Subject: Self-driving machine for trimming nursery rows

Hello,

We build machines to order, one grower at a time. Several tree nurseries can no longer find hand trimmers. They ask for a self-driving portal machine that straddles one row, trims each plant and hoes beside it. We expect to make ten a year.

The plants are conifers and box, to be cut all round into columns 0.4 to 0.6 m across, from 0.15 m above the soil up to 0.9 m. They stand 1 m apart and up to 0.2 m off line, in rows 1.85 m apart. The growers hold a satellite position for every plant. In the path, the machine should stir the top 25 mm of soil over a strip at least 0.3 m wide. Other growers have other row spacings, so few pieces should change with the spacing.

It must travel at 2.5 km/h or more on soft ground, climb 10 % and keep all its wheels down over ruts and humps of 80 mm. Our shed door is 3.2 m wide and 4 m high, and the trailer takes 1.7 t. Please use a petrol engine of 8.7 kW, the size the local dealers service. The machine stays out in rain and dust, so the electrics need IP54.

One person walks along and minds it. There must be a stop button at each corner, and the machine must halt when it meets somebody in the path of its leading wheels.

It is a mid-priced machine. Growers will weigh it against a season's wages, but a breakdown in the trimming weeks costs them more than a dearer part.

We are sheet and tube fabricators with a small machine shop. We cannot pay for moulds or casting patterns, and two fitters assemble each machine.

Kind regards

**Design reasoning**

**Getting all round a plant**

Between two finished plants there is only 0.4 m, so an arm standing beside the row would have to thread that gap to reach the far side. I hang the tools from above instead. A head turns over the plant, with two legs on opposite sides. Each leg ends in a wrist with two knives, one for each way of turning. The head turns ±100°, so the two legs together cover 400°. At knife height it sweeps about half a metre from its axis, and the next plant begins at 0.7 m.

The cut is 750 mm high. One 900 mm knife would do it in a single turn. A 600 mm knife needs about 11 N m, which is 81 bar at a 10 cm³ motor. Half as much again makes 122 bar, and hoses and valves add 29. That is 151 bar, and the pump gives its full flow only up to 125. So I keep 600 mm and let each knife slide 300 mm. With the frame raised 300, the teeth cover about 410 to 1010 mm above the soil. Slid down, they cover about 110 to 710. The head cuts the top on the way out and the bottom on the way back.

With the legs as drawn, the knives lean in 4°, and the middle of each runs on a circle of about 530 mm. For a straight column of 360 mm the legs swing in by about 11° of their 12°, and the wrists tilt out to bring the knives nearly upright.

**Strong axes in little room**

The engine is given; how its power reaches some twenty movements is not. Electric screws would be cleaner. But the leg swing wants over 20 kN from an actuator 344 mm long when closed, inside a hub 476 mm wide. Hydraulic cylinders fit, and one pump feeds them all.

- Leg swing: a 50/20 cylinder pulls 1649 mm² × 15 MPa = 24.7 kN. Its lever is 83 mm with the leg fully out, which gives 2.0 kN m. A leg of about 120 kg held level, with its weight 1.3 m out, would need 1.5 kN m; I rate the swing at 1850 N m.
- Wrist tilt: the lever falls from 137 mm fully in to 68 mm fully out. There the rod side still gives 14.1 kN × 0.068 = 960 N m, against 900 wanted. That is less than 7 % over, so the wrist's load must be calculated before release.
- Head turn: 360 N m through 17 and 85 teeth is 72 N m at the motor, which is rated at 150. A sealed slewing ring carries the head. A neck with a 144 mm bore passes the hoses, so no rotary union is needed.

At a plant, two leading knives take 22.2 l/min and the turn 6.7, out of 32. On the move, the wheels take 19.3 and the hoe 11.1. I estimate 7.3 kW for trimming, within the engine's 8.7.

**A portal that lifts and can be re-spaced**

I could lift the head alone on a central mast. With 360 mm of stroke and as much overlap, the mast would take one leg's 1850 N m as a pair of 5.1 kN forces, just where the hoses must pass. I lift the whole upper frame instead. Its four 80 mm sleeves, 1212 mm long, ride on 70 mm posts over split nylon liners that can be changed in place. About 790 kg moves, or 7.7 kN; two 40 mm cylinders can push 37 kN together. They have separate valves, so the controller must keep them in step. At the bottom of the lift the knife shoes would touch the soil, so the controller must stop it 60 mm higher, and higher still by as much as the knives are slid down. On level soil that leaves the shoes at least 30 mm clear. With the wheels in 80 mm ruts they would dig in by about 50, so there the frame must stop higher or the knives slide down less; how the controller learns the soil's height is to be worked out.

Only two cross beams and two rails set the portal's width. They are clamped, not welded, so another row spacing means four tubes of another length, with hoses to suit. Four M12 bolts at 30 N m squeeze a sleeve with about 48 kN, and two faces at 0.2 friction hold 19 kN. The worst clamp sees 18.9 kN × 885/1300 = 12.8 kN, from a lift cylinder at full pressure.

The rails are square tubes set on edge. Vee rollers grip them from above and below, so they guide sideways without machined track. The side shift is ±250 mm. A hand latch hooks the carriage to one of the rails for transport.

**Wheels in the path**

A track of 1850 mm puts each wheel midway between rows. Four steered and driven wheels would pull better, but would double the motors and add steering. I drive the two leading wheels, steer by their difference in speed, and let two castors with 130 mm of trail follow.

On soft soil I allow a tenth of the weight for rolling and a tenth for the climb: 0.2 × 14.4 kN = 2.9 kN, or 526 N m a wheel. The motors give 700 and turn at 130°/s, which is 3 km/h on a 365 mm radius.

Each castor hangs on parallel links 305 mm long that swing ±20°, so it moves 104 mm either way. The cylinder's lever never falls below 176 mm, so it gives 3.3 kN m and can carry more than 10 kN at the wheel.

The hoe hangs outside one wheel. A long rod eye lets its cylinder close when the hoe is 28° up. With a short one it would lift on to about 67°, and carry the hood into the hoses beside the post. A swinging feeler and a stem sensor run ahead of its tines. The feeler's foot is a flat bar 750 mm long, which spans the tines' whole path of 400 mm. At 555 mm it would cover only the inner half, and the tines could catch a shoe. It is 10 mm thick, so that it swings back under the sensor. Safety bumpers stand ahead of both driven wheels.

**Made by a tube and sheet shop**

Ten a year pays for no tooling, so nearly everything is sawn tube or laser-cut plate, folded where needed, welded and powder coated. Hollow sections, most clamp plates and a few highly loaded plates are S355, most other plate is S235. Paired lugs are reamed in line after welding, which removes weld distortion from the pivots. Pins, hubs and rollers are turned. The seats for the slewing ring and turn motor are milled in one set-up, since they set the gears' centre distance. Knife combs and blades are wear steel, and the liners are printed in PA12. Wheel shields and knife guards are stainless, because foliage would rub paint off them.

I buy the engine, pump, valve banks, cylinders, motors, wheels, bearings, cooler and all electronics but the output board.

Pressure hoses run from the console's valve bank along the cross beam at the castors' end. A loop with 880 mm of free hose spans at most 650 mm to the carriage, where a second bank feeds the head. The knife hoses hang in a U beside each arm. Cables enter the cabinet from below through glands.

The fitters slide the sleeves onto the side frames, raise these, clamp the portal together, then fit drive legs, wheels and castors. The carriage is built on the bench with its hub and lowered onto the rails before the top ties close the posts. The head's legs, power pack, controls and low tools follow, then hoses. In service, shims come out from under the blade guides as these wear, tines can be changed singly once their clamp disc is off, and greased pivots have nipples.

**Against the brief**

- Columns 0.4 to 0.6 m, cut from 0.15 to 0.9 m: met, with 0.36 m at the smallest and teeth from 0.11 to 1.0 m. The arms are straight, so it cannot cut balls or pointed tips.
- Plants 0.2 m off line: met for the plant being cut, with 0.25 m of shift. Missed for the next row: a 0.6 m plant that far off line overlaps the stem sensor's path by about 80 mm. The sensor must sit on the wheel's side of the hoe and look outward, its range ending short of that row; its room beside the feeler is to be worked out. The tines reach a little way under such a plant, and only the feeler guards that edge.
- Hoeing: met on paper. The tines reach 33 mm deep at the rotor's axis, and at least 25 mm over a width of about 0.34 m, on level soil. Nothing yet holds that depth over ruts and humps; this has to be worked out.
- Satellite positions: the model has one RTK antenna and a receiver. How closely they centre the head, 1.1 m from the antenna, isn't shown; the error has to be worked out, then tested.
- Few pieces for another spacing: met, four tubes and hoses.
- 2.5 km/h: met, 3 km/h. The 10 % climb has the torque, but on soft soil it takes 113 bar at the wheel motors, and the pump's full flow ends at 125, so with the hoe at work it may be slower. Above that the pump gives 18 l/min: enough for the wheels' 16.1 at 2.5 km/h, but not for the hoe's 11.1 as well. The hoe's rated 80 N m takes 120 bar, and hoses and valves add to that, so this can happen on the level too. The growers must be asked whether it may then hoe more slowly; if not, the pump must change. Grip is to be tested.
- Ruts and humps of 80 mm: the travel is there, 104 mm, but at 10°/s a castor moves only 53 mm/s, so short humps need slower driving; to be tested. At 2.5 km/h, 80 mm rises shorter than 1 m are missed: the castors' two cylinders must share their oil on the move, so that one sinks as the other climbs. What this costs in stability has to be worked out. The links do not level the machine across a side slope.
- Door: met. It is 3.48 m high fully raised, and 2.83 m wide with a castor swung out.
- 1.7 t: about 1.37 t dry and 1.47 t with oil and hoses, an estimate to be weighed.
- 8.7 kW engine: met.
- IP54: to be tested.
- Corner stops: met, four buttons. Halting on contact: the machine needs about 180 mm, and the bumpers give 200. That assumes braking at 3 m/s², or 4.4 kN at the tyres. The brakes can hold 4.9 kN; grip, and stopping down a slope, are to be tested. Down 10 %, the weight takes 1.4 of these 4.9 kN: 3.5 kN / 1.47 t = 2.4 m/s², or about 210 mm. There the controller must cap travel at 2.5 km/h, which needs about 160. The bumpers' lower edge is 440 mm up, so they would pass over someone lying in the track: they must reach lower.
- Price: not costed.

One weak spot remains. Nothing senses a person standing in the row itself, so the machine runs only within range of its minder's radio stop. A safety scanner above the plants must halt it; how to catch a child or someone crouching is still to be worked out.

The model below doesn't yet have the stem sensor's new place, the castors' shared oil, the lower bumpers or the scanner. I won't release it until all four are in and the points to be worked out are settled.

design.py (build123d, millimetres) builds the pieces and their assembly, and ends with product, the parts list, where each made piece names the folder of its shop programs. Part 1 of 6:

FILE: design.py
"""Hydraulic portal robot that straddles a nursery row and trims the plants to shape."""

import functools
import itertools
import math
from collections import defaultdict
from contextlib import contextmanager

from build123d import *


X, Y, Z = Vector(1, 0, 0), Vector(0, 1, 0), Vector(0, 0, 1)
BOTH = (-1, 1)
SIDES = {-1: "left", 1: "right"}

S235, S355, STAINLESS, C45, ALLOY = "mild steel S235", "structural steel S355", "stainless steel 304", "steel C45", "alloy steel 42CrMo4"
ALUMINIUM, WEAR_STEEL = "aluminium 5052-H32", "wear steel 450 HB"
GREEN, RED, WHITE, BLACK = "#17a272 paint", "#d51b28 paint", "#dfe1e3 paint", "#202124 paint"
ZINC, BRUSHED = "zinc steel", "stainless steel"

# Standard parts
PITCH = {3: 0.5, 4: 0.7, 5: 0.8, 6: 1, 8: 1.25, 10: 1.5, 12: 1.75, 14: 2, 16: 2}
GLAND_PITCH, KEYWAYS = 1.5, {16: (5, 10.3), 25: (8, 15.8), 45: (12, 24.6)}  # ISO 773 and 775, by shaft: width, and floor from the axis
CLEAR = {3: 3.4, 4: 4.5, 5: 5.5, 6: 6.6, 8: 9, 10: 11, 12: 13.5, 14: 15.5}
HEXAGON = {5: (8, 3.5), 6: (10, 4), 8: (13, 5.3), 10: (16, 6.4), 12: (18, 7.5), 14: (21, 8.8), 16: (24, 10)}  # ISO 4017: across flats, head
LOCK_NUT = {5: (4.7, 6.2), 6: (5.2, 7), 8: (6.8, 9.2), 10: (8.4, 11.4), 12: (10.8, 14.4), 16: (14.8, 19.6)}  # ISO 7040: hexagon, overall
CAP_HEAD = {3: (5.5, 2.5), 4: (7, 3), 5: (8.5, 4), 6: (10, 5), 8: (13, 6), 10: (16, 8), 12: (18, 10)}  # ISO 4762: head, key
COUNTERSINK = {6: (13.44, 4), 10: (22.4, 6)}  # ISO 10642: head, key
BUTTON_HEAD = {6: (10.5, 3.3, 4), 8: (14, 4.4, 5)}  # ISO 7380: head, height, key
BEARINGS = {"6004": (20, 27, 42, 12), "6205": (25, 33.6, 52, 15)}  # bore, inner ring, outside, width
BEARING_PRESS = 0.015  # housings N7, shafts k6
SMALL_WASHER_T, SWITCH_L = 2.5, 45
RIVET_NUTS = {6: (9, 14), 8: (11, 16)}  # hole, length
THREAD_LOCK = ", thread lock"  # screws without a lock nut come precoated to DIN 267-27, all but the door's and those that touch ASA
NYLON_PATCH = ", nylon patch"  # DIN 267-28, for screws in ASA housings, which the adhesive would crack

# Pivots: a pin's spigot is drawn fast in the inner plate, and its journal turns in a bronze bush in the outer one
CHEEK, BUSH_D, BUSH_FLANGE, JOURNAL_D, PIN_D, PIVOT_THREAD, END_PLAY, SIDE_PLAY, WASHER_T = 10, 30, 2, 25, 20, 16, 0.5, 0.5, 3
PIN_HEAD, PIN_TAILS = 7, {"pivot": 28, "clevis": 21, "roller": 28, "stop": 24}
LUG_T, LUG_GAP, LUG_RISE, LUG_R, CLEVIS_D, CLEVIS_PLAY, CLEVIS_THREAD = 8, 21, 45, 20, 16, 0.06, 12  # each pair of lugs is reamed in line
EYE_D, EYE_W, EYE_L, LONG_EYE_L, WELDED_EYE_L = 34, 20, 45, 135, 30
GLAND_L, PISTON_L, ROD_SHOWS, ROD_THREAD_L, PORT_H, PORT_L = 25, 20, 5, 20, 17, 24
LIFT_VALVE_ZS, BANJO_ZS, BANJO_SEAT = (255, 360), (280, 565), 30
PORTS = {"A": (20, 22), "B": (-20, 22), "encoder": (60, 16)}  # place round the barrel, diameter of the boss
CYLINDERS = {  # bore, rod, stroke, closed length between the eyes, length of the rod's eye
    "lift": (40, 20, 360, 735, LONG_EYE_L), "level": (40, 20, 140, 355, EYE_L), "shift": (40, 20, 500, 650, EYE_L),
    "swing": (50, 20, 90, 344, EYE_L), "tilt": (40, 20, 140, 255, WELDED_EYE_L), "slide": (32, 20, 300, 615, EYE_L),
    "hoe": (40, 20, 140, 445, LONG_EYE_L),  # a level cylinder, whose long rod eye ends the hoe's lift
}

# Frame
POST_X, POST_Y, POST, POST_TOP = 925, 650, 70, 3385
BEAM, BEAM_Z, BEAM_END = 80, 830, 735
BEAM_TOP, BEAM_FLOOR, POST_FRONT = BEAM_Z + BEAM / 2, BEAM_Z - BEAM / 2, -POST_Y - POST / 2
SLEEVE, SLEEVE_WALL, SLEEVE_Z, SLEEVE_L, COLLAR, COLLAR_T = 80, 3, 1722, 1212, 102, 8
LINER_L, LINER_FLANGE, LINER_PLAY, LINER_SCREWS = 80, 4, 0.4, 86
GIRDER, MIDDLE_Z, CROSS_Z, RAIL_Z, SOCKET_L = 70, 1790, 2535, 2865, 200
TIE, TIE_Z, TIE_END, TIE_KINK_Y, TIE_KINK, TIE_STUB = 60, 3320, 610, 60, 3, 180
CLAMP_T, CLAMP_H, CLAMP_RISE, CLAMP_MARGIN, BOLT_MARGIN, TONGUE, TAPPED_CLAMP_T = 8, 132, 100, 46, 14, 100, 12
TIE_STRAP_T, BEAM_STRAP_T, PEG, PEG_Y = 12, 20, (16, 18), 700
CROSS_L, MIDDLE_L, UPPER_L = 2 * (POST_X - CLAMP_T) - SLEEVE, 2 * (POST_Y - CLAMP_T) - SLEEVE, 1210
ACCESSORY_HOLES = ((0, -40), (0, 40))
GUIDE_HOLES, POST_GUIDE_Z, TOOLBOX_YS = (-18, 18), 1485, (320, 490)
LIFT_Y = {-1: 140, 1: -235}
LIFT_RANGE = (-60, 300)

# Castors and their levelling parallelograms
LINK_Y, LINK_L, LINK_W, LINK_ZS, LINK_FACE = -730, 305, 56, (820, 1100), 68
BRACKET_W, BRACKET_T, BRACKET_TOP = 2 * (LINK_FACE + BUSH_FLANGE), 8, 1135
CARRIER_Y, CARRIER_ZS = -1080, (735, 1130)
LEVEL_FOOT, LEVEL_EYE, LINK_WEB_T = (0, -785, 1270), (0, -915, 865), 15
LEVEL_LUG_FOOT, LEVEL_LUG_WAIST = 160, (15, 68)
LEVEL_LUG_SHIFT = LEVEL_FOOT[2] - BRACKET_TOP - LEVEL_LUG_FOOT / 2
LEVEL_RANGE = (-20, 20)
KINGPIN_Y, HOUSING_D, HOUSING_Z, HOUSING_L, RIB_ZS = -1125, 75, 708, 202, (765, 875)
KINGPIN_D, KINGPIN_SEAT, KINGPIN_BUSH_L, KINGPIN_FLANGE, KINGPIN_CAP_T = 50, 58, 40, 3, 9
FORK_T, FORK_W, FORK_IN, FORK_TOP, FORK_SEAM, TRAIL = 15, 80, 110, 700, 600, 130
SWIVELLED = {-1: -4, 1: -12}
CASTOR_R, CASTOR_W, CASTOR_RIM, CASTOR_HUB = 335, 190, 355, 55
SHIELD_T, CASTOR_SHIELD_T, SKIRT_T, SHIELD_BOLT = 2, 4, 3, (60, 125)

# Drive legs: s runs up the leg from the axle, "out" away from the wheel's middle
AXLE_Y, WHEEL_R, WHEEL_W, WHEEL_RIM, LEG_LEAN = 1140, 365, 200, 380, 26
STRUT_W, STRUT_IN, STRUT_T, STRUT_OUT, STRUT_FOOT, STRUT_KNEE, STRUT_TOP = 192, 112, 12, 220, 100, 490, 578
BRIDGE_W, BRIDGE_H, BRIDGE_END, STUB_Y, FLANGE_T, STRAP_YS, STRAP_PITCH = 180, 100, -55, 540, 12, (592, 708), 104
BRACE_Z, BRACE_LEAN = 1220, 37
STRUT_END, STRUT_ARCH, FLANK_END, FLANK_TOE = -95, (130, 225), -75, 30  # the arch: width and top
HOSE_SLOT, HOSE_SLOT_OUT, STRUT_WINDOW, BRIDGE_WALL = (96, 52), 74, (130, 84, 30), 5
HAND_HOLE, HAND_HOLE_SCREWS, BRIDGE_COVER_T = (124, 72, 25), (150, 56), 3
WHEEL_STUDS, WHEEL_PILOT, RIM_DISC = (140, 5), 94, 6  # five-hole farm rim for M14
WHEEL_MOTOR_HOLES, WHEEL_MOTOR_SPIGOT, WHEEL_MOTOR_NOSE = (160, 4, 45), 125, 78  # wheel motor flange
CONE_D, CONE_L, CONE_TAPER, CONE_THREAD_L, WHEEL_HUB_ZS = 45, 54, 0.1, 28, (-16, 40)  # ISO 775 shaft end 45, 1 : 10, with M30 x 2
SKIRT_ZS, SKIRT_YS, SKIRT_OUT, SKIRT_LAP, SKIRT_BOLT_ZS = (195, 580), (690, 1540), 213, 10, (220, 332, 444, 556)
SKIRT_TABS, TAB_REACH = ((-1, 125), (-1, 195), (-1, 265), (1, 125)), 30
BUMPER, BUMPER_AT, BUMPER_SCREWS = (330, 100, 250), (25, SKIRT_YS[1] + 1.5 * SKIRT_T, 490), (-28, 28)  # width, height, depth; out, y, z
BUMPER_ARM, BUMPER_ARM_OUT, BUMPER_LEAD_OUT, SKIRT_NOSE = 40, 160, 130, 68

# Carriage
ROLLER_XS, ROLLER_D, ROLLER_W, ROLLER_VEE = (-135, 385), 85, 30, 31
CARRIAGE_Y, CARRIAGE_T, BEARER, BEARER_XS, BEARER_Z = 590, 12, 60, (-215, 300), 2842
DECK_T, DECK_TOP, BEARER_TOP = 15, BEARER_Z - BEARER / 2, BEARER_Z + BEARER / 2
SHIFT, SHIFT_FOOT, SHIFT_EYE = 250, (-420, POST_Y, 2615), (480, POST_Y, 2615)
SHIFT_ARM_T, SHIFT_BOLTS = 15, ((365, 2835), (398, 2865), (365, 2895))
STOP_PIN, STOP_FEET, STOP_T, STOP_ARM_T = (-220, 2690), (-240, 30), 8, 6
HOOD, HOOD_X, HOOD_TOP, HOOD_DEPTH, HOOD_T, HOOD_LEG_XS, HOOD_BAR, HOOD_BAR_XS = 720, -76, 3174, 90, 3, (-300, 215), 40, (-345, 335)
COOLER_Y, COOLER_HOLES, FAN_PITCH = -150, (600, 290), 300
COOLER_CORE, COOLER_RIM, COOLER_EAR = (640, 330), 6, 16
COOLER_PORTS = {"head in": (290, 175, -40), "base in": (240, 175, -40), "out": (130, 175, -40), "fans": (185, 175, -40)}
HEAD_VALVES_AT, VALVE_PITCH = (42, 225), 30
HEAD_VALVES = ("turn", "right swing", "right tilt", "right knives", "front right slide", "rear right slide",
               "front left slide", "rear left slide", "left knives", "left tilt", "left swing", "side shift")
BASE_VALVES = ("right level", "left level", "left lift", "left drive wheel", "right lift", "right drive wheel", "hoe lift", "hoe motor", "outlet")
HOOD_LEG_T, HOSE_GUIDE_T, HOSE_GUIDE_AT, HOSE_REST_Y = 5, 8, (140, 2920), -240
HOSE_WINDOW, HOSE_WINDOW_Y, HOSE_WINDOW_Z = (100, 116, 30), -145, 40
LOOP_CLAMP_AT, HOSE_TAB, HOSE_TAB_NOSE = (380, -557), (110, 30, 6), 29
LATCH_PIVOT, LATCH_UP, LATCH_DROOP, LATCH_REACH, LATCH_LEVER = (147, 750, 3000), 18, 10, 693, (30, 40)
LATCH_BEARER, LATCH_BEARER_TOP, LATCH_STOPS, LATCH_SWITCH, CATCH, CATCH_TOP = (70, 30), 2948, ((-28, -24), (105, -62)), (100, 8), (70, 30), 2904
PLUNGER_R, PLUNGER_D, PLUNGER_STROKE = 55, 8, 8

# Head drive
HUB_TOP, GEAR_T, MODULE, RING_TEETH, PINION_TEETH, BACKLASH = 2725, 25, 4, 85, 17, 0.2
PINION_X, TURN_RANGE = MODULE * (RING_TEETH + PINION_TEETH) / 2, (-100, 100)
SLEW_OUTER, SLEW_INNER, SLEW_BORE, SLEW_D, SLEW_RECESS, NECK_BORE, NECK_END = (275, 8, 22.5), (190, 8, 22.5), 160, 300, 3, 144, 155
GEAR_GUARD_X, GEAR_GUARD, DECK_CLAMPS = 20, (237, 215), ((-150, -170), (-150, 150), (190, -170), (190, 150))
TURN_STOP, TURN_STOP_R, TURN_STOP_Z, TURN_BLOCK, BUFFER = 105, 195, 2768, (40, 25), (30, 20)
MOTOR_SPIGOT, MOTOR_HOLES, MOTOR_FLANGE, MOTOR_SHAFT = 82.5, (106.4, 2, 90), 15, 55  # SAE A two-bolt flange

# Head: the right leg; the left one is the same, half a turn on
HUB_W, HUB_T, HUB_FLOOR, LEG_FACE = 476, 15, 2552, 180
WRIST_FACE = LEG_FACE - CHEEK - BUSH_FLANGE
SHOULDER, WRIST = (175, 2590), (340, 1732)
LEG_INNER, LEG_OUTER = ((105, 2490), (230, 2000)), ((268, 2490), (340, 2010))
LEG_TUBE, LEG_BOX, LEG_TAB = (180, 2520), (268, 1927), ((357, 1885, 6), (408, 1890, 8), (398, 1980, 8), (345, 1975, 6))
THIGH_WAY, HOSE_CLAMP_D, HOSE_CLAMP_FOOT = ((140, 20, 2420), (235, 20, 2250)), 84, 58
KNEE_WAY = ((280, 20, 2160), (345, 20, 2030))
SWING_FOOT, SWING_EYE, SWING_RANGE = (-206, 80, 2670), (209, 80, 2673), (-12, 45)
TILT_FOOT, TILT_EYE, TILT_RANGE = (228, 0, 1812), (240, 0, 1468), (-40, 32)
WRIST_T, WRIST_ZS, WRIST_TUBE, WRIST_RIB, WRIST_NOTCH, WRIST_TUBE_X = 8, (1432, 1663), 50, 32, (140, 36), 324

# Arms: x points outward from the channel's back, y across it, z up along it from its top
ARM_R, ARM_Z, ARM_LEAN, ARM_SPREAD = 365, 1660, 4, 38
ARM_W, ARM_DEPTH, ARM_T, ARM_L, ARM_BOLTS = 130, 84, 4, 860, ((45, -30), (48, -170))
BAR, BAR_X, BAR_ZS, GUIDE_ZS, GUIDE_T, GUIDE_BOLT = 40, 60, (-1260, -50), (-440, -645, -705), 20, 38
SLIDE_X, SLIDE_FOOT_Z, SLIDE, SLIDE_RISE = 120, -80, 300, 30
SLIDE_EYE_Z = SLIDE_FOOT_Z - CYLINDERS["slide"][3]
TWIN_CLAMP, TWIN_PITCH, TWIN_COVER_T = (53, 30, 27), 29, 3  # DIN 3015-3, size 2
SLIDE_TAB_Z, SLIDE_TAB_BOLTS = -920, (0, -75)
KNIFE_HOSE_X, HOSE_POST_Z, KNIFE_LOOP_Z = 121, -790, -1160
ARM_HOLE, ARM_PAD_T, ARM_BRIDGE_ZS, ARM_BAND_Z, ARM_BAND_T = 12.2, 12, (-215, -15), -150, 5

# Knives: x along the arm, y toward the teeth, z away from the plant; the cant lays the teeth on a tangent to it
KNIFE_X, KNIFE_CANT = -4, 20
GUARD_EDGE, GUARD_FLANGE, GUARD_SPLAY, GUARD_ZS, GUARD_HEAD_Z, GUARD_SCREWS = 60, 32, 50, (-1505, -865), -915, (72, 50)
SHOE_T, SHOE_ZS = 3, (-1610, -1430)
STUD_Y, GUARD_STUDS, SHOE_STUDS = 10, (-1465, -1195), (-1565, -1530)
COMB_T, BLADE_T, BLADE_PLAY, BLADE_BACK, BEVEL = 6, 3, 0.05, 22, 45
TOOTH_PITCH, TOOTH_ROOT, TOOTH_TIP, TOOTH_LAND, TOOTH_FLANK, TOOTH_COUNT, FIRST_TOOTH, GULLET_Y, GULLET_D = 30, 76, 100, 9, 12, 21, -1555, 70, 15
BLADE_GUIDES, BLADE_GUIDE_Y, BLADE_GUIDE, GUIDE_TONGUE, GUIDE_SCREWS, SHIM_T = (-1505, -1410, -1260, -1135, -1015), 42, (44, 40, 10), 12, (-13, 13), 0.5
BLADE_SLOT, STUD_SINK = (BLADE_GUIDE[0] + TOOTH_PITCH + 4, GUIDE_TONGUE + 0.15), 10
SPINE_Y, SPINE_T, SPINE_H, SPINE_SCREWS, SPINE_RIBS = -22, 12, 36, (-1560, -1450, -1370, -1300, -1160, -1020, -890), (-1240, -1080, -885)
CRANK_AT, CRANK_D, CRANK_FACE, CRANK_L, THROW = (-1335, 20), 48, 22, 20, TOOTH_PITCH / 2
TRACK_ROLLER, ROLLER_SHANK, YOKE_T, YOKE_SCREWS = (19, 11), 10, 12, ((-21, 0), (21, 0))
KNIFE_MOTOR_HOLES, KNIFE_PLATE, KNIFE_PLATE_Z, KNIFE_PLATE_T, COVER_SCREWS = (45, 3), 108, 50, 12, (-35, 35)

# Engine shelf
SHELF_XS, SHELF_Y, SHELF_T, SHELF_RIB_YS = (-1200, -820), 560, 8, (-430, 115, 450)
SHELF_TOP = MIDDLE_Z + GIRDER / 2 + SHELF_T
TANK_AT, TANK_W, TANK_D, TANK_HS, TANK_T, TANK_FLOOR, TANK_BOLTS = (-1010, -405), 320, 300, (280, 235), 3, 5, (352, 240)
LID, LID_RIM, LID_T, LID_GASKET, LID_GAP, DRAIN_AT, DRAIN_L, NIPPLE_L, NIPPLE_BORE = (220, 170), 24, 10, 2, 1.6, (-100, -80), 14, 35, 21
ENGINE_AT, MOUNT_H, MOUNTS, ENGINE_FEET, ENGINE_BED_T, CRANK_H = (-1078, 100), 35, (180, 280), (204, 100), 10, 133
PTO_Y, PTO_HOLES = -110, (165.1, 4, 45)  # SAE J609 flange B
BATTERY_AT, BATTERY, POLE = (-1088, 478), (165, 130, 175), (58, -42)

# Controls
CABINET, CABINET_AT, CABINET_T, DOOR_DEPTH, CABINET_BOLTS, LOCK_AT = (350, 340, 200), (965, -720, 2715), 2, 18, (270, 100), (-107, 0)
GLANDS = [(x, z) for z in (60, 135) for x in (-110, -65, -20, 25, 70)]
KNUCKLE_D, KNUCKLE_L, HINGE_PAD = 16, 25, (12, 2)
ROOF_T, RIM_T, GASKET_W, GASKET_H, DOOR_SWING, SIDE_SCREWS = 4, 8, 10, 22, 242, ((-85, 70), (-85, 125), (150, 95))
PANEL_T, BOARD, BOARD_T, BOARD_AT, BOARD_HOLES, BOARD_RISE = 8, (120, 80), 1.6, (-45, -80), (110, 70), 13
CONTROLLER_AT, RELAY_AT, RADIO_STOP_X, PLUG_H = (15, 70), (80, -85), 80, 13
BOARD_PLUGS = {"battery": (-50, 8), "engine": (-36, -30), "fans": (-14, -30), "valves": (23, -30), "controller": (-4, 31), "relay": (26, 31)}
SCREEN_Z, SCREEN_OFFSET, SCREEN_BOX, SCREEN_SCREWS, SCREEN_ARM = 2035, 55, (240, 170, 100), (206, 60), 46
TERMINAL_PLUG, KEYPAD_PLUG = (55, -56), (50, 30)
KEYPAD_OFFSET, KEYPAD_BOX = (108, -30, 105), (160, 204, 80)
CONSOLE_Y, CONSOLE_Z, CONSOLE_X, DESK_XS, DESK_YS, DESK_Z, DESK_T, HANDLE = -1105, 821, 340, (-28, 372), (-1350, -1086), 1090, 4, (-1325, 1220)
BASE_VALVES_AT, NOTICE_HOLES, SIDE_NOTICE_HOLES, SIDE_NOTICE_Y = (172, -1195), (-80, 80), (5, 100), -420
POST_STOP, CONSOLE_STOP, REAR_STOP = (-840, -555, 1080), (-1200, 1128), (430, 152)  # stop buttons: x, y, z; y, z; s, out
ANTENNA_AT = (850, 765, TIE_Z + BRACKET_T / 2)

# Low tools; the hoe's x is measured from the right beam
STALK_Y, STALK_TOP, STALK_SCREW_Z, SCREEN_XS, SCREEN_H, PERFORATION = -262, 1520, 68, (-170, 300), 232, (26, 28, 10)
FEELER_Y, FEELER_FOOT, FEELER_FOOT_T, FEELER_XS, FEELER_TUBE = 480, 35, 10, (-278, 472), 35
FEELER_PIVOT, FEELER_GAP, FEELER_BUSH_D, FEELER_RANGE, FEELER_STOP_R, FEELER_SWITCHES = 750, 38, 22, (-28, 28), 26, ((-12, -36), (12, -36))
HOE_X, HOE_PIVOT, HOE_SLOPE, HOE_ROOT, HOE_HORN, HOE_FOOT_Y, HOE_RANGE = 265, (405, BEAM_Z), 27, 45, (80, 100, 25), 770, (-8, 28.16)
HOE_POST_Y, HOE_TOP, HOE_DECK, ROTOR_Y, HOE_DECK_T, HOE_NOSE = -285, 515, 200, -155, 12, 145
SENSOR_AT = (210, 430)  # from the rotor's axis
HOE_FACE, HOE_CAP_T = 60, 15  # half the width of the fork
HOE_HORN_FOOT, HOE_HORN_WAIST = 110, (36, 68)
TINE, TINE_R, TINE_Z, TINE_START, TINE_COUNT, ROTOR_HUB_D = 12, 18, -68, 10, 4, 70
TINE_BENDS = ((30, -60), (82, 60), (42, 50), (43, 0))  # straight, then the bend after it
TINE_SLOT, TINE_KEEPER_R, TINE_CLAMP_SCREWS, TINE_CLAMP_T = (TINE + 0.5, TINE - 0.3), 18.5, (52, 4), 8

# Hoses and cables: outside diameters. Pressure hoses are SAE 100R17 for 210 bar, DN12, DN10, DN8 and DN6, which bend to R 90, 65, 55 and 50
SUCTION_HOSE, MAIN_HOSE, DRIVE_HOSE, KNIFE_HOSE, HOSE, SUPPLY_CABLE, CONTROL_CABLE, CABLE = 35, 19, 16, 14, 12, 12, 9, 6
HOSE_BEND, CABLE_BEND = 5.8, 4.2  # radius at a port, in diameters


# ---------------------------------------------------------------- Modelling aids

pieces = {}


def piece(label=None, **facts):
    """Labels a piece for the parts list, with its function's name or the label, and builds it once."""
    def enter(make):
        built = functools.cache(make)
        built.label = label or make.__name__[5:].replace("_", " ").capitalize()
        built.facts = facts
        return built
    return enter


def made(material, finish, **facts):
    return piece(material=material, finish=finish, **facts)


def bought(name, finish, grams, **facts):
    return piece(bought=name, finish=finish, grams=grams, **facts)


def thread(d, start, way, length, male=False, pitch=None):
    return {"male": male, "d": d, "pitch": pitch or PITCH[d], "from": tuple(start), "to": tuple(Vector(start) + way * length)}


def sin(angle):
    return math.sin(math.radians(angle))


def cos(angle):
    return math.cos(math.radians(angle))


def tan(angle):
    return math.tan(math.radians(angle))


def grid(dx, dy, x=0, y=0):
    """The corners of a rectangle about x, y."""
    return [(x + i * dx / 2, y + j * dy / 2) for i in BOTH for j in BOTH]


def ring(diameter, count, first=0):
    """Points on a pitch circle."""
    return [(diameter / 2 * cos(first + 360 * k / count), diameter / 2 * sin(first + 360 * k / count)) for k in range(count)]


def contour(*corners):
    """A polygon; a corner with a third number is rounded to that radius."""
    if sum(a[0] * b[1] - a[1] * b[0] for a, b in zip(corners, corners[1:] + corners[:1])) < 0:
        corners = corners[::-1]
    with BuildSketch(mode=Mode.PRIVATE) as sketch:
        Polygon(*[c[:2] for c in corners], align=None)
        for x, y, radius in (c for c in corners if len(c) == 3):
            fillet(sketch.vertices().sort_by_distance((x, y, 0))[0], radius)
    return sketch.sketch


def folded(path, t, radius):
    """The section of a strip of thickness t, folded along this centre line with the inside radius."""
    points = [Vector(p) for p in path]
    normals = [Z.cross((b - a).normalized()) for a, b in zip(points, points[1:])]
    flanks = []
    for side_of in BOTH:
        flank = []
        for point, before, after in zip(points, normals[:1] + normals, normals + normals[-1:]):
            corner, turn = point + (before + after) * (side_of * t / 2 / (1 + before.dot(after))), before.cross(after).Z
            flank.append((corner.X, corner.Y, radius + t * (turn * side_of < 0)) if abs(turn) > 1e-6 else (corner.X, corner.Y))
        flanks += flank[::side_of]
    return contour(*flanks)


def hollow(w, h, wall):
    """Cold-formed hollow section, EN 10219."""
    with BuildSketch(mode=Mode.PRIVATE) as sketch:
        RectangleRounded(w, h, 2 * wall)
        RectangleRounded(w - 2 * wall, h - 2 * wall, wall, mode=Mode.SUBTRACT)
    return sketch.sketch


def lathe(*profile):
    """Half a section, as diameter and z, ready to revolve about Z."""
    return Plane.XZ * contour(*[(p[0] / 2, *p[1:]) for p in profile])


def holes(d, *centres):
    with Locations(*centres):
        Circle(d / 2, mode=Mode.SUBTRACT)


def round_bar(d, start, way, length, mode=Mode.ADD):
    add(Solid.make_cylinder(d / 2, length, Plane(start, z_dir=way)), mode=mode)


def drilled(d, way, depth, *starts):
    for start in starts:
        round_bar(d, start, way, depth, Mode.SUBTRACT)


def tap_drill(d):
    return round(d - PITCH.get(d, GLAND_PITCH), 1)


def tapped(d, way, depth, *starts):
    """Blind tapped holes; the core is drilled three pitches deeper."""
    core, floor = tap_drill(d), depth + 3 * PITCH[d]
    for start in starts:
        place = Plane(start, z_dir=way).location
        revolve(place * lathe((0, 0), (d, 0), (d, depth), (core, depth), (core, floor), (0, floor + 0.3 * core)), Axis(start, way), mode=Mode.SUBTRACT)


def block(xs, ys, zs, radius=0, mode=Mode.ADD):
    """A block between these limits, its upright edges rounded."""
    solid = Solid.make_box(*(max(v) - min(v) for v in (xs, ys, zs)), Plane((min(xs), min(ys), min(zs))))
    add(solid.fillet(radius, solid.edges().filter_by(Axis.Z)) if radius else solid, mode=mode)


def keyway(shaft, zs):
    width, floor = KEYWAYS[shaft]
    block((0, floor), (-width / 2, width / 2), zs, mode=Mode.SUBTRACT)


def tray(w, h, depth, t):
    """A sheet on z = 0 with four flanges folded up; the corners are relieved and open."""
    with BuildPart(mode=Mode.PRIVATE) as part:
        for plane, span, run in ((Plane.XZ, w, h), (Plane.YZ, h, w)):
            half = (span - t) / 2
            extrude(plane * folded([(-half, depth), (-half, t / 2), (half, t / 2), (half, depth)], t, t), run / 2 - 2 * t - 0.5, both=True)
    return part.part


def mitre(z, angle, keep):
    """Saws the bar through its axis at z; the cut rises with y."""
    split(bisect_by=Plane((0, 0, z), z_dir=(0, -sin(angle), cos(angle))), keep=keep)


def mirrored(original):
    """The other hand of a piece."""
    with BuildPart() as part:
        add(mirror(original, Plane.XZ, mode=Mode.PRIVATE))
    return part.part


@functools.cache
def hexagon(flats, z0, z1):
    """A hexagon with its corners chamfered at 45 degrees."""
    corners, edge = flats / cos(30), 0.062 * flats
    with BuildPart(mode=Mode.PRIVATE) as part:
        with BuildSketch(Plane.XY.offset(z0)):
            RegularPolygon(corners / 2, 6)
        extrude(amount=z1 - z0)
        revolve(lathe((0, z0), (corners - 2 * edge, z0), (corners + edge, z0 + 1.5 * edge), (corners + edge, z1 - 1.5 * edge),
                      (corners - 2 * edge, z1), (0, z1)), Axis.Z, mode=Mode.INTERSECT)
    return part.part


def socket(key, top, depth):
    with BuildSketch(Plane.XY.offset(top), mode=Mode.PRIVATE) as sketch:
        RegularPolygon(key / 2, 6, major_radius=False)
    extrude(sketch.sketch, -depth, mode=Mode.SUBTRACT)


# ---------------------------------------------------------------- Standard parts

@piece("Bolt M{0}x{1}", bought="ISO4017 M{0}x{1}")
def make_bolt(d, length):
    with BuildPart() as part:
        revolve(lathe((0, 0), (d, 0), (d, 0.6 - length), (d - 1.2, -length), (0, -length)), Axis.Z)
        add(hexagon(HEXAGON[d][0], 0, HEXAGON[d][1]))
    return part.part


@piece("Cap screw M{0}x{1}", bought="ISO4762 M{0}x{1}")
def make_cap_screw(d, length):
    head, key = CAP_HEAD[d]
    with BuildPart() as part:
        revolve(lathe((0, d), (0.9 * head, d), (head, 0.9 * d), (head, 0), (d, 0), (d, 0.5 - length), (d - 1, -length), (0, -length)), Axis.Z)
        socket(key, d, 0.55 * d)
    return part.part


@piece("Button screw M{0}x{1}", bought="ISO7380 M{0}x{1}", finish=BRUSHED)
def make_button_screw(d, length):
    head, height, key = BUTTON_HEAD[d]
    with BuildPart() as part:
        revolve(lathe((0, height), (1.25 * key, height), (0.85 * head, 0.55 * height, 0.3 * d), (head, 0.15 * height), (head, 0),
                      (d, 0), (d, 0.6 - length), (d - 1.2, -length), (0, -length)), Axis.Z)
        socket(key, height, 0.6 * height)
    return part.part


@piece("Countersunk screw M{0}x{1}", bought="ISO10642 M{0}x{1}")
def make_countersunk_screw(d, length):
    head, key = COUNTERSINK[d]
    with BuildPart() as part:
        revolve(lathe((0, 0), (head, 0), (d, (d - head) / 2), (d, 0.5 - length), (d - 1, -length), (0, -length)), Axis.Z)
        socket(key, 0, 0.36 * d)
    return part.part


@piece("Lock nut M{0}", bought="ISO7040 M{0}")
def make_lock_nut(d):
    flats, (height, overall) = HEXAGON[d][0], LOCK_NUT[d]
    with BuildPart() as part:
        add(hexagon(flats, 0, height))
        revolve(lathe((0, height), (0.94 * flats, height), (0.8 * flats, overall), (0, overall)), Axis.Z)
        drilled(d, Z, overall, (0, 0, 0))
    return part.part


@piece(bought="ISO7089 M16")
def make_pin_washer():
    return spacer(30, 17, WASHER_T)


@piece(bought="ISO7089 M12")
def make_clevis_washer():
    return spacer(24, 13, SMALL_WASHER_T)


@bought("grease nipple M6 x 1, DIN 71412 A", ZINC, 3, material="steel", threads=[thread(6, (0, 0, 0), -Z, 5.5, male=True)])
def make_grease_nipple():
    with BuildPart() as part:
        revolve(lathe((0, -5.5), (5, -5.5), (6, -5), (6, 3), (4.4, 5.5), (6.5, 7.5), (4, 10), (0, 10)), Axis.Z)
        add(hexagon(7, 0, 3))
    return part.part


@bought("inductive proximity switch M12 x 1, 12 V 0.2 W, range 4, IP67", "stainless steel", 30, material="brass", threads=[thread(12, (0, 0, 0), Z, 32, male=True, pitch=1)])
def make_proximity_switch():
    with BuildPart() as part:
        revolve(lathe((0, 0), (11, 0), (12, 0.5), (12, 32), (10, 33), (10, SWITCH_L), (0, SWITCH_L)), Axis.Z)
    return part.part


@piece(bought="ISO4035 M12x1")
def make_switch_nut():
    with BuildPart() as part:
        add(hexagon(HEXAGON[12][0], 0, 6))
        drilled(12, Z, 6, (0, 0, 0))
    return part.part


def rivet_nut(d):
    return spacer(RIVET_NUTS[d][0], d, RIVET_NUTS[d][1])


@bought("blind rivet nut M6, knurled, small head", ZINC, 3, material="steel", threads=[thread(6, (0, 0, 0), Z, RIVET_NUTS[6][1])])
def make_small_rivet_nut():
    return rivet_nut(6)


@bought("blind rivet nut M8, knurled, small head", ZINC, 5, material="steel", threads=[thread(8, (0, 0, 0), Z, RIVET_NUTS[8][1])])
def make_rivet_nut():
    return rivet_nut(8)


@piece("Bearing {0} inner ring", bought="BEARING {0}-2RS", material="steel", finish="steel")
def make_inner_ring(size):
    bore, land, _, width = BEARINGS[size]
    with BuildPart() as part:
        revolve(lathe((bore + 1.2, 0), (land, 0), (land, width), (bore + 1.2, width), (bore, width - 0.6), (bore, 0.6)), Axis.Z)
    return part.part


@piece("Bearing {0} outer ring", bought="BEARING {0}-2RS", material="steel", finish="steel")
def make_outer_ring(size):
    _, land, outside, width = BEARINGS[size]
    with BuildPart() as part:
        revolve(lathe((land + 0.6, 0), (outside - 1.2, 0), (outside, 0.6), (outside, width - 0.6), (outside - 1.2, width), (land + 0.6, width)), Axis.Z)
    return part.part


# ---------------------------------------------------------------- Pins, bushes, lugs and cylinders

def pin_thread(shoulder, d, kind):
    return [thread(d, (0, 0, -shoulder - 2 * PITCH[d]), -Z, PIN_TAILS[kind] - 2 * PITCH[d], male=True)]


def shoulder_pin(d, shoulder, screw, kind, flats=25):
    """Turned from hexagon bar: head, shoulder, thread relief and thread."""
    head, root = PIN_HEAD, screw - 1.5 * PITCH[screw]
    relief, tip, edge = -shoulder - 2 * PITCH[screw], -shoulder - PIN_TAILS[kind], 0.75 * PITCH[screw]
    with BuildPart() as part:
        with BuildSketch():
            RegularPolygon(flats / 2, 6, major_radius=False)
        extrude(amount=head)
        revolve(lathe((flats + 1, head), (flats + 7, head), (flats + 7, head - 3)), Axis.Z, mode=Mode.SUBTRACT)
        revolve(lathe((0, 0), (d, 0), (d, 0.3 - shoulder), (d - 0.6, -shoulder), (root, -shoulder), (root, relief),
                      (screw, relief), (screw, tip + edge), (root, tip), (0, tip)), Axis.Z)
    return part.part


JOURNAL_L = CHEEK + BUSH_FLANGE + END_PLAY
PIVOT_SHOULDER = JOURNAL_L + CHEEK - 0.5
CLEVIS_SHOULDER = LUG_GAP + 2 * LUG_T - END_PLAY


@made(ALLOY, ZINC, threads=pin_thread(PIVOT_SHOULDER, PIVOT_THREAD, "pivot"))
def make_pivot_pin():
    with BuildPart() as part:
        add(shoulder_pin(PIN_D - 0.06, PIVOT_SHOULDER, PIVOT_THREAD, "pivot", flats=30))
        round_bar(JOURNAL_D - 0.15, (0, 0, 0), -Z, JOURNAL_L)
        tapped(6, -Z, 11, (0, 0, PIN_HEAD))
        drilled(3, Y, JOURNAL_D, (0, -JOURNAL_D / 2, -6))  # grease way to the bush
    return part.part


@made(ALLOY, ZINC, threads=pin_thread(CLEVIS_SHOULDER, CLEVIS_THREAD, "clevis"))
def make_clevis_pin():
    return shoulder_pin(CLEVIS_D - CLEVIS_PLAY, CLEVIS_SHOULDER, CLEVIS_THREAD, "clevis")


@made("phosphor bronze", "bronze")
def make_pivot_bush():
    seat, length = BUSH_D + 0.08, BUSH_FLANGE + CHEEK
    with BuildPart() as part:
        revolve(lathe((JOURNAL_D + 1, SIDE_PLAY), (40, SIDE_PLAY), (40, BUSH_FLANGE), (seat, BUSH_FLANGE), (seat, length - 0.5), (seat - 1, length),
                      (JOURNAL_D + 1, length), (JOURNAL_D, length - 0.5), (JOURNAL_D, SIDE_PLAY + 0.5)), Axis.Z)
    return part.part


def eared(centre, radius, *corners):
    """An outline that runs anticlockwise through the corners, and back by tangents round an ear."""
    centre, ends = Vector(centre), []
    for k, corner in zip(BOTH, (corners[0], corners[-1])):
        reach = Vector(corner) - centre
        ends.append(centre + reach.normalized().rotate(Axis.Z, k * math.degrees(math.acos(radius / reach.length))) * radius)
    with BuildSketch(mode=Mode.PRIVATE) as sketch:
        with BuildLine():
            Polyline(ends[0], *corners, ends[1])
            TangentArc(ends[1], ends[0], tangent=ends[1] - Vector(corners[-1]))
        make_face()
    return sketch.sketch


def lug(rise=LUG_RISE, foot=60, shift=0, left=(), right=()):
    """A cylinder lug on y = 0; its hole stands so high, and so far off the foot's middle. Left and right are further corners of its flanks."""
    with BuildPart() as part:
        with BuildSketch():
            add(eared((shift, rise), LUG_R, *left, (-foot / 2, 0), (foot / 2, 0), *right))
            holes(CLEVIS_D, (shift, rise))
        extrude(amount=LUG_T / 2, both=True)
    return part.part


@made(S235, GREEN)
def make_frame_lug():
    return lug()


@made(S235, GREEN)
def make_lift_lug():
    return lug(foot=260)


@made(S235, RED, folder="frame_lug")
def make_link_lug():
    return lug()


def cylinder_name(kind):
    return "hydraulic cylinder {}/{} x {}, 150 bar, with load-holding valve and linear position encoder".format(*CYLINDERS[kind])


def cylinder_ports(kind):
    """The mouths of the two G 1/4 elbows and of the encoder's M12 socket; all look toward the barrel's eye."""
    bore, _, stroke, closed, eye = CYLINDERS[kind]
    gland = closed - eye - ROD_SHOWS - GLAND_L - 16
    zs = {"A": gland - stroke, "B": gland, "encoder": gland - stroke}
    if kind == "lift":
        zs["A"] = zs["B"] = LIFT_VALVE_ZS[0] - PORT_L
    return {label: Vector(0, bore / 2 + PORT_H, zs[label]).rotate(Axis.Z, angle) for label, (angle, _) in PORTS.items()}


def barrel(kind):
    """A cylinder's barrel along z, its eye at the origin."""
    bore, rod_d, stroke, closed, eye = CYLINDERS[kind]
    outside, end = bore + 10, closed - eye - ROD_SHOWS
    floor = end - GLAND_L - stroke - PISTON_L
    with BuildPart() as part:
        revolve(lathe((0, 29), (outside, 29, 4), (outside, end, 3), (0, end)), Axis.Z)
        round_bar(EYE_D, (-EYE_W / 2, 0, 0), X, EYE_W)
        block((-EYE_W / 2, EYE_W / 2), (-13, 13), (0, 30))
        for label, (x, y, z) in cylinder_ports(kind).items():
            round_bar(PORTS[label][1], (x, y, z), Z, PORT_L)
            round_bar(14, (x, y, z + 14), Vector(-x, -y), PORT_H)
        revolve(lathe((0, floor), (bore, floor), (bore, end - GLAND_L), (rod_d + 0.1, end - GLAND_L), (rod_d + 0.1, end), (0, end)), Axis.Z, mode=Mode.SUBTRACT)
        drilled(CLEVIS_D, X, EYE_W, (-EYE_W / 2, 0, 0))
    return part.part


def piston_rod(kind):
    """Rod and piston, below the shoulder of the rod's M16 x 1.5 end."""
    bore, rod_d, stroke, *_ = CYLINDERS[kind]
    piston = -ROD_SHOWS - GLAND_L - stroke
    with BuildPart() as part:
        revolve(lathe((0, ROD_THREAD_L), (16, ROD_THREAD_L), (16, 0), (rod_d, 0), (rod_d, piston), (bore - 0.1, piston),
                      (bore - 0.1, piston - PISTON_L), (0, piston - PISTON_L)), Axis.Z)
    return part.part


def rod_eye(length):
    with BuildPart() as part:
        revolve(lathe((0, -length), (32, -length, 2), (32, -29, 3), (0, -29)), Axis.Z)
        round_bar(EYE_D, (-EYE_W / 2, 0, 0), X, EYE_W)
        block((-EYE_W / 2, EYE_W / 2), (-11, 11), (-34, 0))
        drilled(16, Z, ROD_THREAD_L + 4, (0, 0, -length))
        drilled(CLEVIS_D, X, EYE_W, (-EYE_W / 2, 0, 0))
    return part.part


ROD_END = [thread(16, (0, 0, 0), Z, ROD_THREAD_L, male=True, pitch=1.5)]


@bought("rod eye M16 x 1.5, bore 16", RED, 220, material="steel", threads=[thread(16, (0, 0, -EYE_L), Z, ROD_THREAD_L + 4, pitch=1.5)])
def make_rod_eye():
    return rod_eye(EYE_L)


@bought("long rod eye M16 x 1.5, bore 16", RED, 750, material="steel", threads=[thread(16, (0, 0, -LONG_EYE_L), Z, ROD_THREAD_L + 4, pitch=1.5)])
def make_long_rod_eye():
    return rod_eye(LONG_EYE_L)


def banjo_threads(male):
    return [thread(12, (0, BANJO_SEAT, z), -Y, 8 if male else 9, male, 1.5) for z in BANJO_ZS]


@bought(cylinder_name("lift"), RED, 4100, material="steel", threads=banjo_threads(False))
def make_lift_cylinder_barrel():
    with BuildPart() as part:
        add(barrel("lift"))
        for z in BANJO_ZS:
            round_bar(20, (0, BANJO_SEAT, z), -Y, 9)
            drilled(12, -Y, 9, (0, BANJO_SEAT, z))
    return part.part


@bought("double load-holding valve, 150 bar, with steel pipe and two banjo bolts M12 x 1.5", "aluminium", 500, material="aluminium", threads=banjo_threads(True))
def make_lift_cylinder_valve():
    with BuildPart() as part:
        block((-24, 24), (BANJO_SEAT, BANJO_SEAT + 26), LIFT_VALVE_ZS, 3)
        round_bar(10, (0, BANJO_SEAT + 10, LIFT_VALVE_ZS[1]), Z, BANJO_ZS[1] - LIFT_VALVE_ZS[1])
        round_bar(20, (0, BANJO_SEAT, BANJO_ZS[1]), Y, 20)
        for z, head in zip(BANJO_ZS, (26, 20)):
            round_bar(12, (0, BANJO_SEAT, z), -Y, 8)
            add(on((0, BANJO_SEAT, z), Y) * hexagon(17, head, head + 6))
    return part.part


@bought(cylinder_name("lift"), "chrome", 1300, material="steel", threads=ROD_END)
def make_lift_cylinder_rod():
    return piston_rod("lift")


@bought(cylinder_name("level"), RED, 2500, material="steel")
def make_level_cylinder_barrel():
    return barrel("level")


@bought(cylinder_name("level"), "chrome", 700, material="steel", threads=ROD_END)
def make_level_cylinder_rod():
    return piston_rod("level")


@bought(cylinder_name("shift"), RED, 4300, material="steel")
def make_shift_cylinder_barrel():
    return barrel("shift")


@bought(cylinder_name("shift"), "chrome", 1600, material="steel", threads=ROD_END)
def make_shift_cylinder_rod():
    return piston_rod("shift")


@bought(cylinder_name("swing"), RED, 3400, material="steel")
def make_swing_cylinder_barrel():
    return barrel("swing")


@bought(cylinder_name("swing"), "chrome", 620, material="steel", threads=ROD_END)
def make_swing_cylinder_rod():
    return piston_rod("swing")


@bought(cylinder_name("tilt"), RED, 1900, material="steel")
def make_tilt_cylinder_barrel():
    return barrel("tilt")


@bought(cylinder_name("tilt"), "chrome", 820, material="steel")
def make_tilt_cylinder_rod():
    """Its eye is welded on, which leaves the short cylinder more stroke."""
    with BuildPart() as part:
        add(piston_rod("tilt"))
        revolve(lathe((0, 0), (CYLINDERS["tilt"][1], 0), (18, ROD_THREAD_L), (0, ROD_THREAD_L)), Axis.Z)
        round_bar(EYE_D, (-EYE_W / 2, 0, WELDED_EYE_L), X, EYE_W)
        drilled(CLEVIS_D, X, EYE_W, (-EYE_W / 2, 0, WELDED_EYE_L))
    return part.part


@bought(cylinder_name("slide"), RED, 2900, material="steel")
def make_slide_cylinder_barrel():
    return barrel("slide")


@bought(cylinder_name("slide"), "chrome", 1000, material="steel", threads=ROD_END)
def make_slide_cylinder_rod():
    return piston_rod("slide")


CYLINDER_PARTS = {
    "lift": (make_lift_cylinder_barrel, make_lift_cylinder_rod),
    "level": (make_level_cylinder_barrel, make_level_cylinder_rod),
    "shift": (make_shift_cylinder_barrel, make_shift_cylinder_rod),
    "swing": (make_swing_cylinder_barrel, make_swing_cylinder_rod),
    "tilt": (make_tilt_cylinder_barrel, make_tilt_cylinder_rod),
    "slide": (make_slide_cylinder_barrel, make_slide_cylinder_rod),
    "hoe": (make_level_cylinder_barrel, make_level_cylinder_rod),
}


# ---------------------------------------------------------------- Frame

def tube(w, h, wall, length, drains=(), drain=6.5):
    """A sawn length of hollow section along z, with drain holes in its -y wall."""
    with BuildPart() as part:
        extrude(hollow(w, h, wall), length)
        drilled(drain, Y, wall, *[(0, -h / 2, z) for z in drains])
    return part.part


@made(S355, GREEN)
def make_lower_beam():
    with BuildPart() as part:
        extrude(hollow(BEAM, BEAM, 4), BEAM_END - POST_FRONT)
        drilled(RIVET_NUTS[8][0], -Y, 4, *[(0, BEAM / 2, BEAM_END - y) for y in TOOLBOX_YS])
        drilled(PEG[0] + 2, Y, 4, (0, -BEAM / 2, BEAM_END - PEG_Y))
    return part.part


@made(S355, GREEN)
def make_post():
    with BuildPart() as part:
        add(tube(POST, POST, 4, POST_TOP - BEAM_TOP - 3, [20]))
        drilled(RIVET_NUTS[8][0], -X, 4, *[(POST / 2, y, POST_GUIDE_Z - BEAM_TOP) for y in GUIDE_HOLES])
    return part.part


def tube_plug(size):
    with BuildPart() as part:
        with BuildSketch():
            RectangleRounded(size, size, 8)
        extrude(amount=3)
        extrude(hollow(size - 7.94, size - 7.94, 2), -18)
    return part.part


@bought("ribbed tube plug 70 x 70", "#17a272 plastic", 30, material="HDPE")
def make_post_cap():
    return tube_plug(POST)


@bought("ribbed tube plug 80 x 80", "#17a272 plastic", 35, material="HDPE")
def make_stub_cap():
    return tube_plug(BEAM)


@made(S355, GREEN)
def make_sleeve():
    return tube(SLEEVE, SLEEVE, SLEEVE_WALL, SLEEVE_L)


@made(S235, GREEN)
def make_sleeve_collar():
    with BuildPart() as part:
        with BuildSketch():
            RectangleRounded(COLLAR, COLLAR, 8)
            RectangleRounded(SLEEVE - 2 * SLEEVE_WALL + 0.4, SLEEVE - 2 * SLEEVE_WALL + 0.4, SLEEVE_WALL, mode=Mode.SUBTRACT)
            holes(6, *grid(LINER_SCREWS, LINER_SCREWS))
        extrude(amount=-COLLAR_T)
    return part.part


@made("PA12", "#17a272 plastic")
def make_sleeve_liner():
    """One half, sized to the measured lot of tube; it is changed with the post in place. The tube's seam lies between the halves."""
    seat = SLEEVE - 2 * SLEEVE_WALL - 0.1
    with BuildPart() as part:
        with BuildSketch():
            RectangleRounded(COLLAR, COLLAR, 8)
            holes(CLEAR[6], *grid(LINER_SCREWS, LINER_SCREWS))
        extrude(amount=-LINER_FLANGE)
        with BuildSketch():
            RectangleRounded(seat, seat, SLEEVE_WALL)
        extrude(amount=LINER_L)
        chamfer(part.edges().group_by(Axis.Z)[-1], 0.6)
        with BuildSketch():
            RectangleRounded(POST + LINER_PLAY, POST + LINER_PLAY, 8)
        extrude(amount=LINER_L, both=True, mode=Mode.SUBTRACT)
        split(bisect_by=Plane.YZ.offset(4), keep=Keep.TOP)
    return part.part


def clamp_holes(size):
    return grid(size + BOLT_MARGIN, CLAMP_RISE)


def clamp_plate(size, tongue=0, hole=CLEAR[12], spare=(), t=CLAMP_T):
    """Four bolts draw two of these against a tube; a tongue of that length laps a beam."""
    half, top, ear = (size + CLAMP_MARGIN) / 2, CLAMP_H / 2, CLAMP_RISE / 2 - 12
    waisted = [(half, -top, 15), (half, -ear, 10), (half - 12, 14 - ear, 10), (half - 12, ear - 14, 10), (half, ear, 10), (half, top, 15)]
    nosed = [(half, -top, 15), (half, -ear, 6), (half + tongue, -14, 12), (half + tongue, 14, 12), (half, ear, 6), (half, top, 15)]
    with BuildPart() as part:
        with BuildSketch():
            add(contour(*(nosed if tongue else waisted), *[(-x, -y, r) for x, y, r in waisted]))
            holes(hole, *clamp_holes(size))
            if spare:
                holes(6, *spare)
        extrude(amount=t / 2, both=True)
    return part.part


@made(S355, GREEN)
def make_post_clamp_plate():
    return clamp_plate(POST)


@made(S355, GREEN)
def make_sleeve_clamp_plate():
    return clamp_plate(SLEEVE)

def strap(pitch, t):
    with BuildPart() as part:
        with BuildSketch():
            SlotCenterToCenter(pitch, 32)
            holes(CLEAR[12], *ring(pitch, 2))
        extrude(amount=t / 2, both=True)
    return part.part


@made(S355, GREEN)
def make_tie_strap():
    return strap(POST + BOLT_MARGIN, TIE_STRAP_T)


@made(S355, GREEN)
def make_accessory_plate():
    return clamp_plate(SLEEVE, spare=ACCESSORY_HOLES)


@made(S355, GREEN)
def make_tie_plate():
    return clamp_plate(POST, TONGUE)


@made(S355, GREEN)
def make_upper_beam_plate():
    return clamp_plate(SLEEVE, TONGUE)


@made(S355, GREEN)
def make_middle_beam():
    return tube(GIRDER, GIRDER, 4, MIDDLE_L, [MIDDLE_L / 2 - SIDE_NOTICE_Y + y for y in SIDE_NOTICE_HOLES], 14)


@made(S355, GREEN)
def make_middle_beam_socket():
    with BuildPart() as part:
        extrude(hollow(SLEEVE, SLEEVE, 4), SOCKET_L)
        drilled(RIVET_NUTS[6][0], Y, 4, *[(0, -SLEEVE / 2, SOCKET_L - MIDDLE_L / 2 - SIDE_NOTICE_Y + y) for y in SIDE_NOTICE_HOLES])
    return part.part


@made(S355, GREEN)
def make_cross_beam():
    return tube(GIRDER, GIRDER, 4, CROSS_L, [60])


@made(S355, GREEN)
def make_rear_cross_beam():
    with BuildPart() as part:
        add(make_cross_beam())
        drilled(20, X, GIRDER, *[(-GIRDER / 2, 0, CROSS_L / 2 + x) for x in STOP_FEET])
    return part.part


@made(S355, GREEN)
def make_crush_tube():
    return spacer(20, 14, GIRDER)


@made(S355, GREEN)
def make_rail():
    return tube(GIRDER, GIRDER, 5, CROSS_L, [60])


@made(S355, GREEN)
def make_upper_beam():
    with BuildPart() as part:
        extrude(hollow(GIRDER, GIRDER, 4), UPPER_L)
        drilled(RIVET_NUTS[8][0], X, 4, *[(-GIRDER / 2, 0, UPPER_L / 2 - HOSE_REST_Y + y) for y in GUIDE_HOLES])
    return part.part


@made(S355, GREEN)
def make_left_tie():
    return tube(TIE, TIE, 3, 2 * TIE_END)


def tie_half(run):
    with BuildPart() as part:
        extrude(Pos(0, 0, -TIE) * hollow(TIE, TIE, 3), run + 2 * TIE)
        mitre(0, TIE_KINK, Keep.TOP)
        mitre(run / cos(TIE_KINK), TIE_KINK, Keep.BOTTOM)
    return part.part


@made(S355, GREEN)
def make_right_tie_rear():
    return tie_half(TIE_END - TIE_KINK_Y)


@made(S355, GREEN)
def make_right_tie_front():
    return tie_half(TIE_END + TIE_KINK_Y - TIE_STUB)


@made(S355, GREEN)
def make_right_tie_stub():
    return tube(TIE, 80, 3, TIE_STUB)


# ---------------------------------------------------------------- Castors

def rectangle_plate(w, h, t, radius=0):
    with BuildPart() as part:
        with BuildSketch():
            RectangleRounded(w, h, radius) if radius else Rectangle(w, h)
        extrude(amount=t / 2, both=True)
    return part.part


@made(S235, GREEN)
def make_bracket_back():
    return rectangle_plate(BRACKET_W, BRACKET_TOP - BEAM_FLOOR, BRACKET_T)


def link_cheek(back, pivot_y, bottom, top):
    """The side of a bracket, with an ear for each link."""
    way = math.copysign(1, pivot_y - back)
    ear, waist, (low, high) = pivot_y + 32 * way, pivot_y + 10 * way, LINK_ZS
    with BuildPart() as part:
        with BuildSketch():
            add(contour((back, bottom), (ear, bottom, 20), (ear, low + 50, 20), (waist, low + 90, 20), (waist, high - 90, 20),
                        (ear, high - 50, 20), (ear, top, 20), (back, top)))
            holes(BUSH_D, *[(pivot_y, z) for z in LINK_ZS])
        extrude(amount=CHEEK / 2, both=True)
    return part.part


@made(S235, GREEN)
def make_bracket_cheek():
    return link_cheek(POST_FRONT, LINK_Y, BEAM_FLOOR, BRACKET_TOP)


@made(S235, GREEN)
def make_level_lug():
    """Its foot runs down the post onto the bracket's back, which stiffens the wall; the waist clears the cylinder's barrel."""
    return lug(POST_FRONT - LEVEL_FOOT[1], LEVEL_LUG_FOOT, LEVEL_LUG_SHIFT, left=[LEVEL_LUG_WAIST, (-LEVEL_LUG_FOOT / 2, BRACKET_T)])


@made(S235, RED)
def make_level_link():
    with BuildPart() as part:
        with BuildSketch():
            SlotCenterToCenter(LINK_L, LINK_W)
            holes(PIN_D, *[(k * LINK_L / 2, 0) for k in BOTH])
        extrude(amount=CHEEK / 2, both=True)
    return part.part


@made(S235, RED)
def make_link_web():
    return rectangle_plate(2 * (LINK_FACE - CHEEK), 100, LINK_WEB_T)


@made(S235, GREEN)
def make_carrier_front():
    return rectangle_plate(BRACKET_W, CARRIER_ZS[1] - CARRIER_ZS[0], BRACKET_T)


@made(S235, GREEN)
def make_carrier_cheek():
    return link_cheek(CARRIER_Y, LINK_Y - LINK_L, *CARRIER_ZS)


@made(S235, GREEN)
def make_housing_rib():
    with BuildPart() as part:
        with BuildSketch():
            add(contour((-62, CARRIER_Y - KINGPIN_Y), (-46, 5, 4), (46, 5, 4), (62, CARRIER_Y - KINGPIN_Y)))
            holes(HOUSING_D, (0, 0))
        extrude(amount=BRACKET_T / 2, both=True)
    return part.part


def bearing_seat(size):
    return BEARINGS[size][2] - BEARING_PRESS, BEARINGS[size][3]


@made(S355, GREEN)
def make_kingpin_housing():
    end = [(55, KINGPIN_BUSH_L + 1), (KINGPIN_SEAT, KINGPIN_BUSH_L + 1), (KINGPIN_SEAT, 1), (KINGPIN_SEAT + 2, 0), (HOUSING_D, 0)]
    with BuildPart() as part:
        revolve(lathe(*end, *[(d, HOUSING_L - z) for d, z in end[::-1]]), Axis.Z)
        drilled(6, Y, HOUSING_D / 2, (0, -HOUSING_D / 2, HOUSING_L / 2))
    return part.part


@made("phosphor bronze", "bronze")
def make_kingpin_bush():
    seat, flange = KINGPIN_SEAT + 0.08, -KINGPIN_FLANGE
    with BuildPart() as part:
        revolve(lathe((KINGPIN_D + 4, flange), (68, flange), (68, 0), (seat, 0), (seat, KINGPIN_BUSH_L - 1), (seat - 2, KINGPIN_BUSH_L),
                      (KINGPIN_D + 1, KINGPIN_BUSH_L), (KINGPIN_D, KINGPIN_BUSH_L - 0.5), (KINGPIN_D, flange + 2)), Axis.Z)
    return part.part


KINGPIN_TOP = HOUSING_Z + HOUSING_L + KINGPIN_FLANGE + END_PLAY


@made(S355, GREEN)
def make_kingpin():
    journal, collar, top = KINGPIN_D - 0.16, HOUSING_Z - KINGPIN_FLANGE - FORK_TOP, KINGPIN_TOP - FORK_TOP
    with BuildPart() as part:
        revolve(lathe((0, -12), (KINGPIN_D - 2.5, -12), (KINGPIN_D - 0.5, -11), (KINGPIN_D - 0.5, 0), (64, 0), (64, collar), (journal, collar, 2),
                      (journal, top - 1), (journal - 2, top), (0, top)), Axis.Z)
        tapped(12, -Z, 24, (0, 0, top))
    return part.part


@made(S235, GREEN)
def make_kingpin_cap():
    with BuildPart() as part:
        revolve(lathe((CLEAR[12], 0), (HOUSING_D - 2, 0), (HOUSING_D - 1, 0.5), (HOUSING_D - 1, KINGPIN_CAP_T - 3), (HOUSING_D - 7, KINGPIN_CAP_T),
                      (CLEAR[12], KINGPIN_CAP_T)), Axis.Z)
    return part.part


@made(S355, GREEN)
def make_fork_crown():
    x, drop = FORK_IN + FORK_T / 2, FORK_SEAM - FORK_TOP
    with BuildPart() as part:
        extrude(Plane.XZ * folded([(-x, drop), (-x, -FORK_T / 2), (x, -FORK_T / 2), (x, drop)], FORK_T, 35), FORK_W / 2, both=True)
        drilled(KINGPIN_D, -Z, FORK_T, (0, 0, 0))
    return part.part


@made(S355, GREEN)
def make_fork_leg():
    rise = FORK_SEAM - CASTOR_R
    with BuildPart() as part:
        with BuildSketch():
            add(contour((-44, -26, 20), (18, -26, 20), (TRAIL + FORK_W / 2, rise), (TRAIL - FORK_W / 2, rise)))
            holes(CLEAR[12], (0, 0))
            holes(8, SHIELD_BOLT)
        extrude(amount=FORK_T / 2, both=True)
    return part.part


@made(C45, ZINC)
def make_castor_axle():
    bore, _, _, width = BEARINGS["6205"]
    end = [(0, FORK_IN), (bore - 2, FORK_IN), (bore, FORK_IN - 1), (bore, CASTOR_HUB - width), (30, CASTOR_HUB - width)]
    with BuildPart() as part:
        revolve(lathe(*end, *[(d, -z) for d, z in end[::-1]]), Axis.Z)
        for k in BOTH:
            tapped(12, Z * -k, 24, (0, 0, k * FORK_IN))
    return part.part


def spacer(outside, bore, length):
    with BuildPart() as part:
        revolve(lathe((bore, 0), (outside, 0), (outside, length), (bore, length)), Axis.Z)
    return part.part


@made(S235, ZINC)
def make_axle_spacer():
    return spacer(32, 25.2, FORK_IN - CASTOR_HUB)


def tyre(radius, width, rim, count):
    """A tractor tyre about z, with two staggered rows of slanting lugs."""
    half, crown = width / 2, radius - 26
    wall = [(rim, 0.7 * half), (rim + 32, 0.7 * half), (crown + rim / 2, half - 5, 90), (2 * crown, half - 16, 42)]
    with BuildPart(mode=Mode.PRIVATE) as cleat:
        extrude(Plane.YZ.offset(radius - 90) * contour((-66, -8), (-36, -16), (36, 0.5 * half), (72, half + 5), (28, half + 5), (-4, 0.5 * half)), 95)
        Cylinder(radius, 2 * width, rotation=(0, 0, 180), mode=Mode.INTERSECT)
        shoulder = lathe((rim, -half), (2 * radius + 20, -half), (2 * radius + 20, 0), (2 * radius - 12, 0.72 * half), (2 * radius - 50, half), (rim, half - 16))
        extrude(Rot(0, 0, 8) * shoulder, 120, both=True, mode=Mode.INTERSECT)
    rows = [cleat.part, cleat.part.mirror(Plane.XY)]
    with BuildPart() as part:
        revolve(lathe(*wall, *[(d, -z, *r) for d, z, *r in wall[::-1]]), Axis.Z)
        add([rows[k % 2].rotate(Axis.Z, 180 * k / count) for k in range(2 * count)])
    return part.part


def rim_band(rim, width):
    bead = 0.35 * width
    edge = [(rim, bead), (rim + 30, bead), (rim + 30, bead + 8), (rim + 24, bead + 8), (rim + 20, bead + 3), (rim - 5, bead + 3, 5)]
    return lathe(*edge, *[(d, -z, *r) for d, z, *r in edge[::-1]])
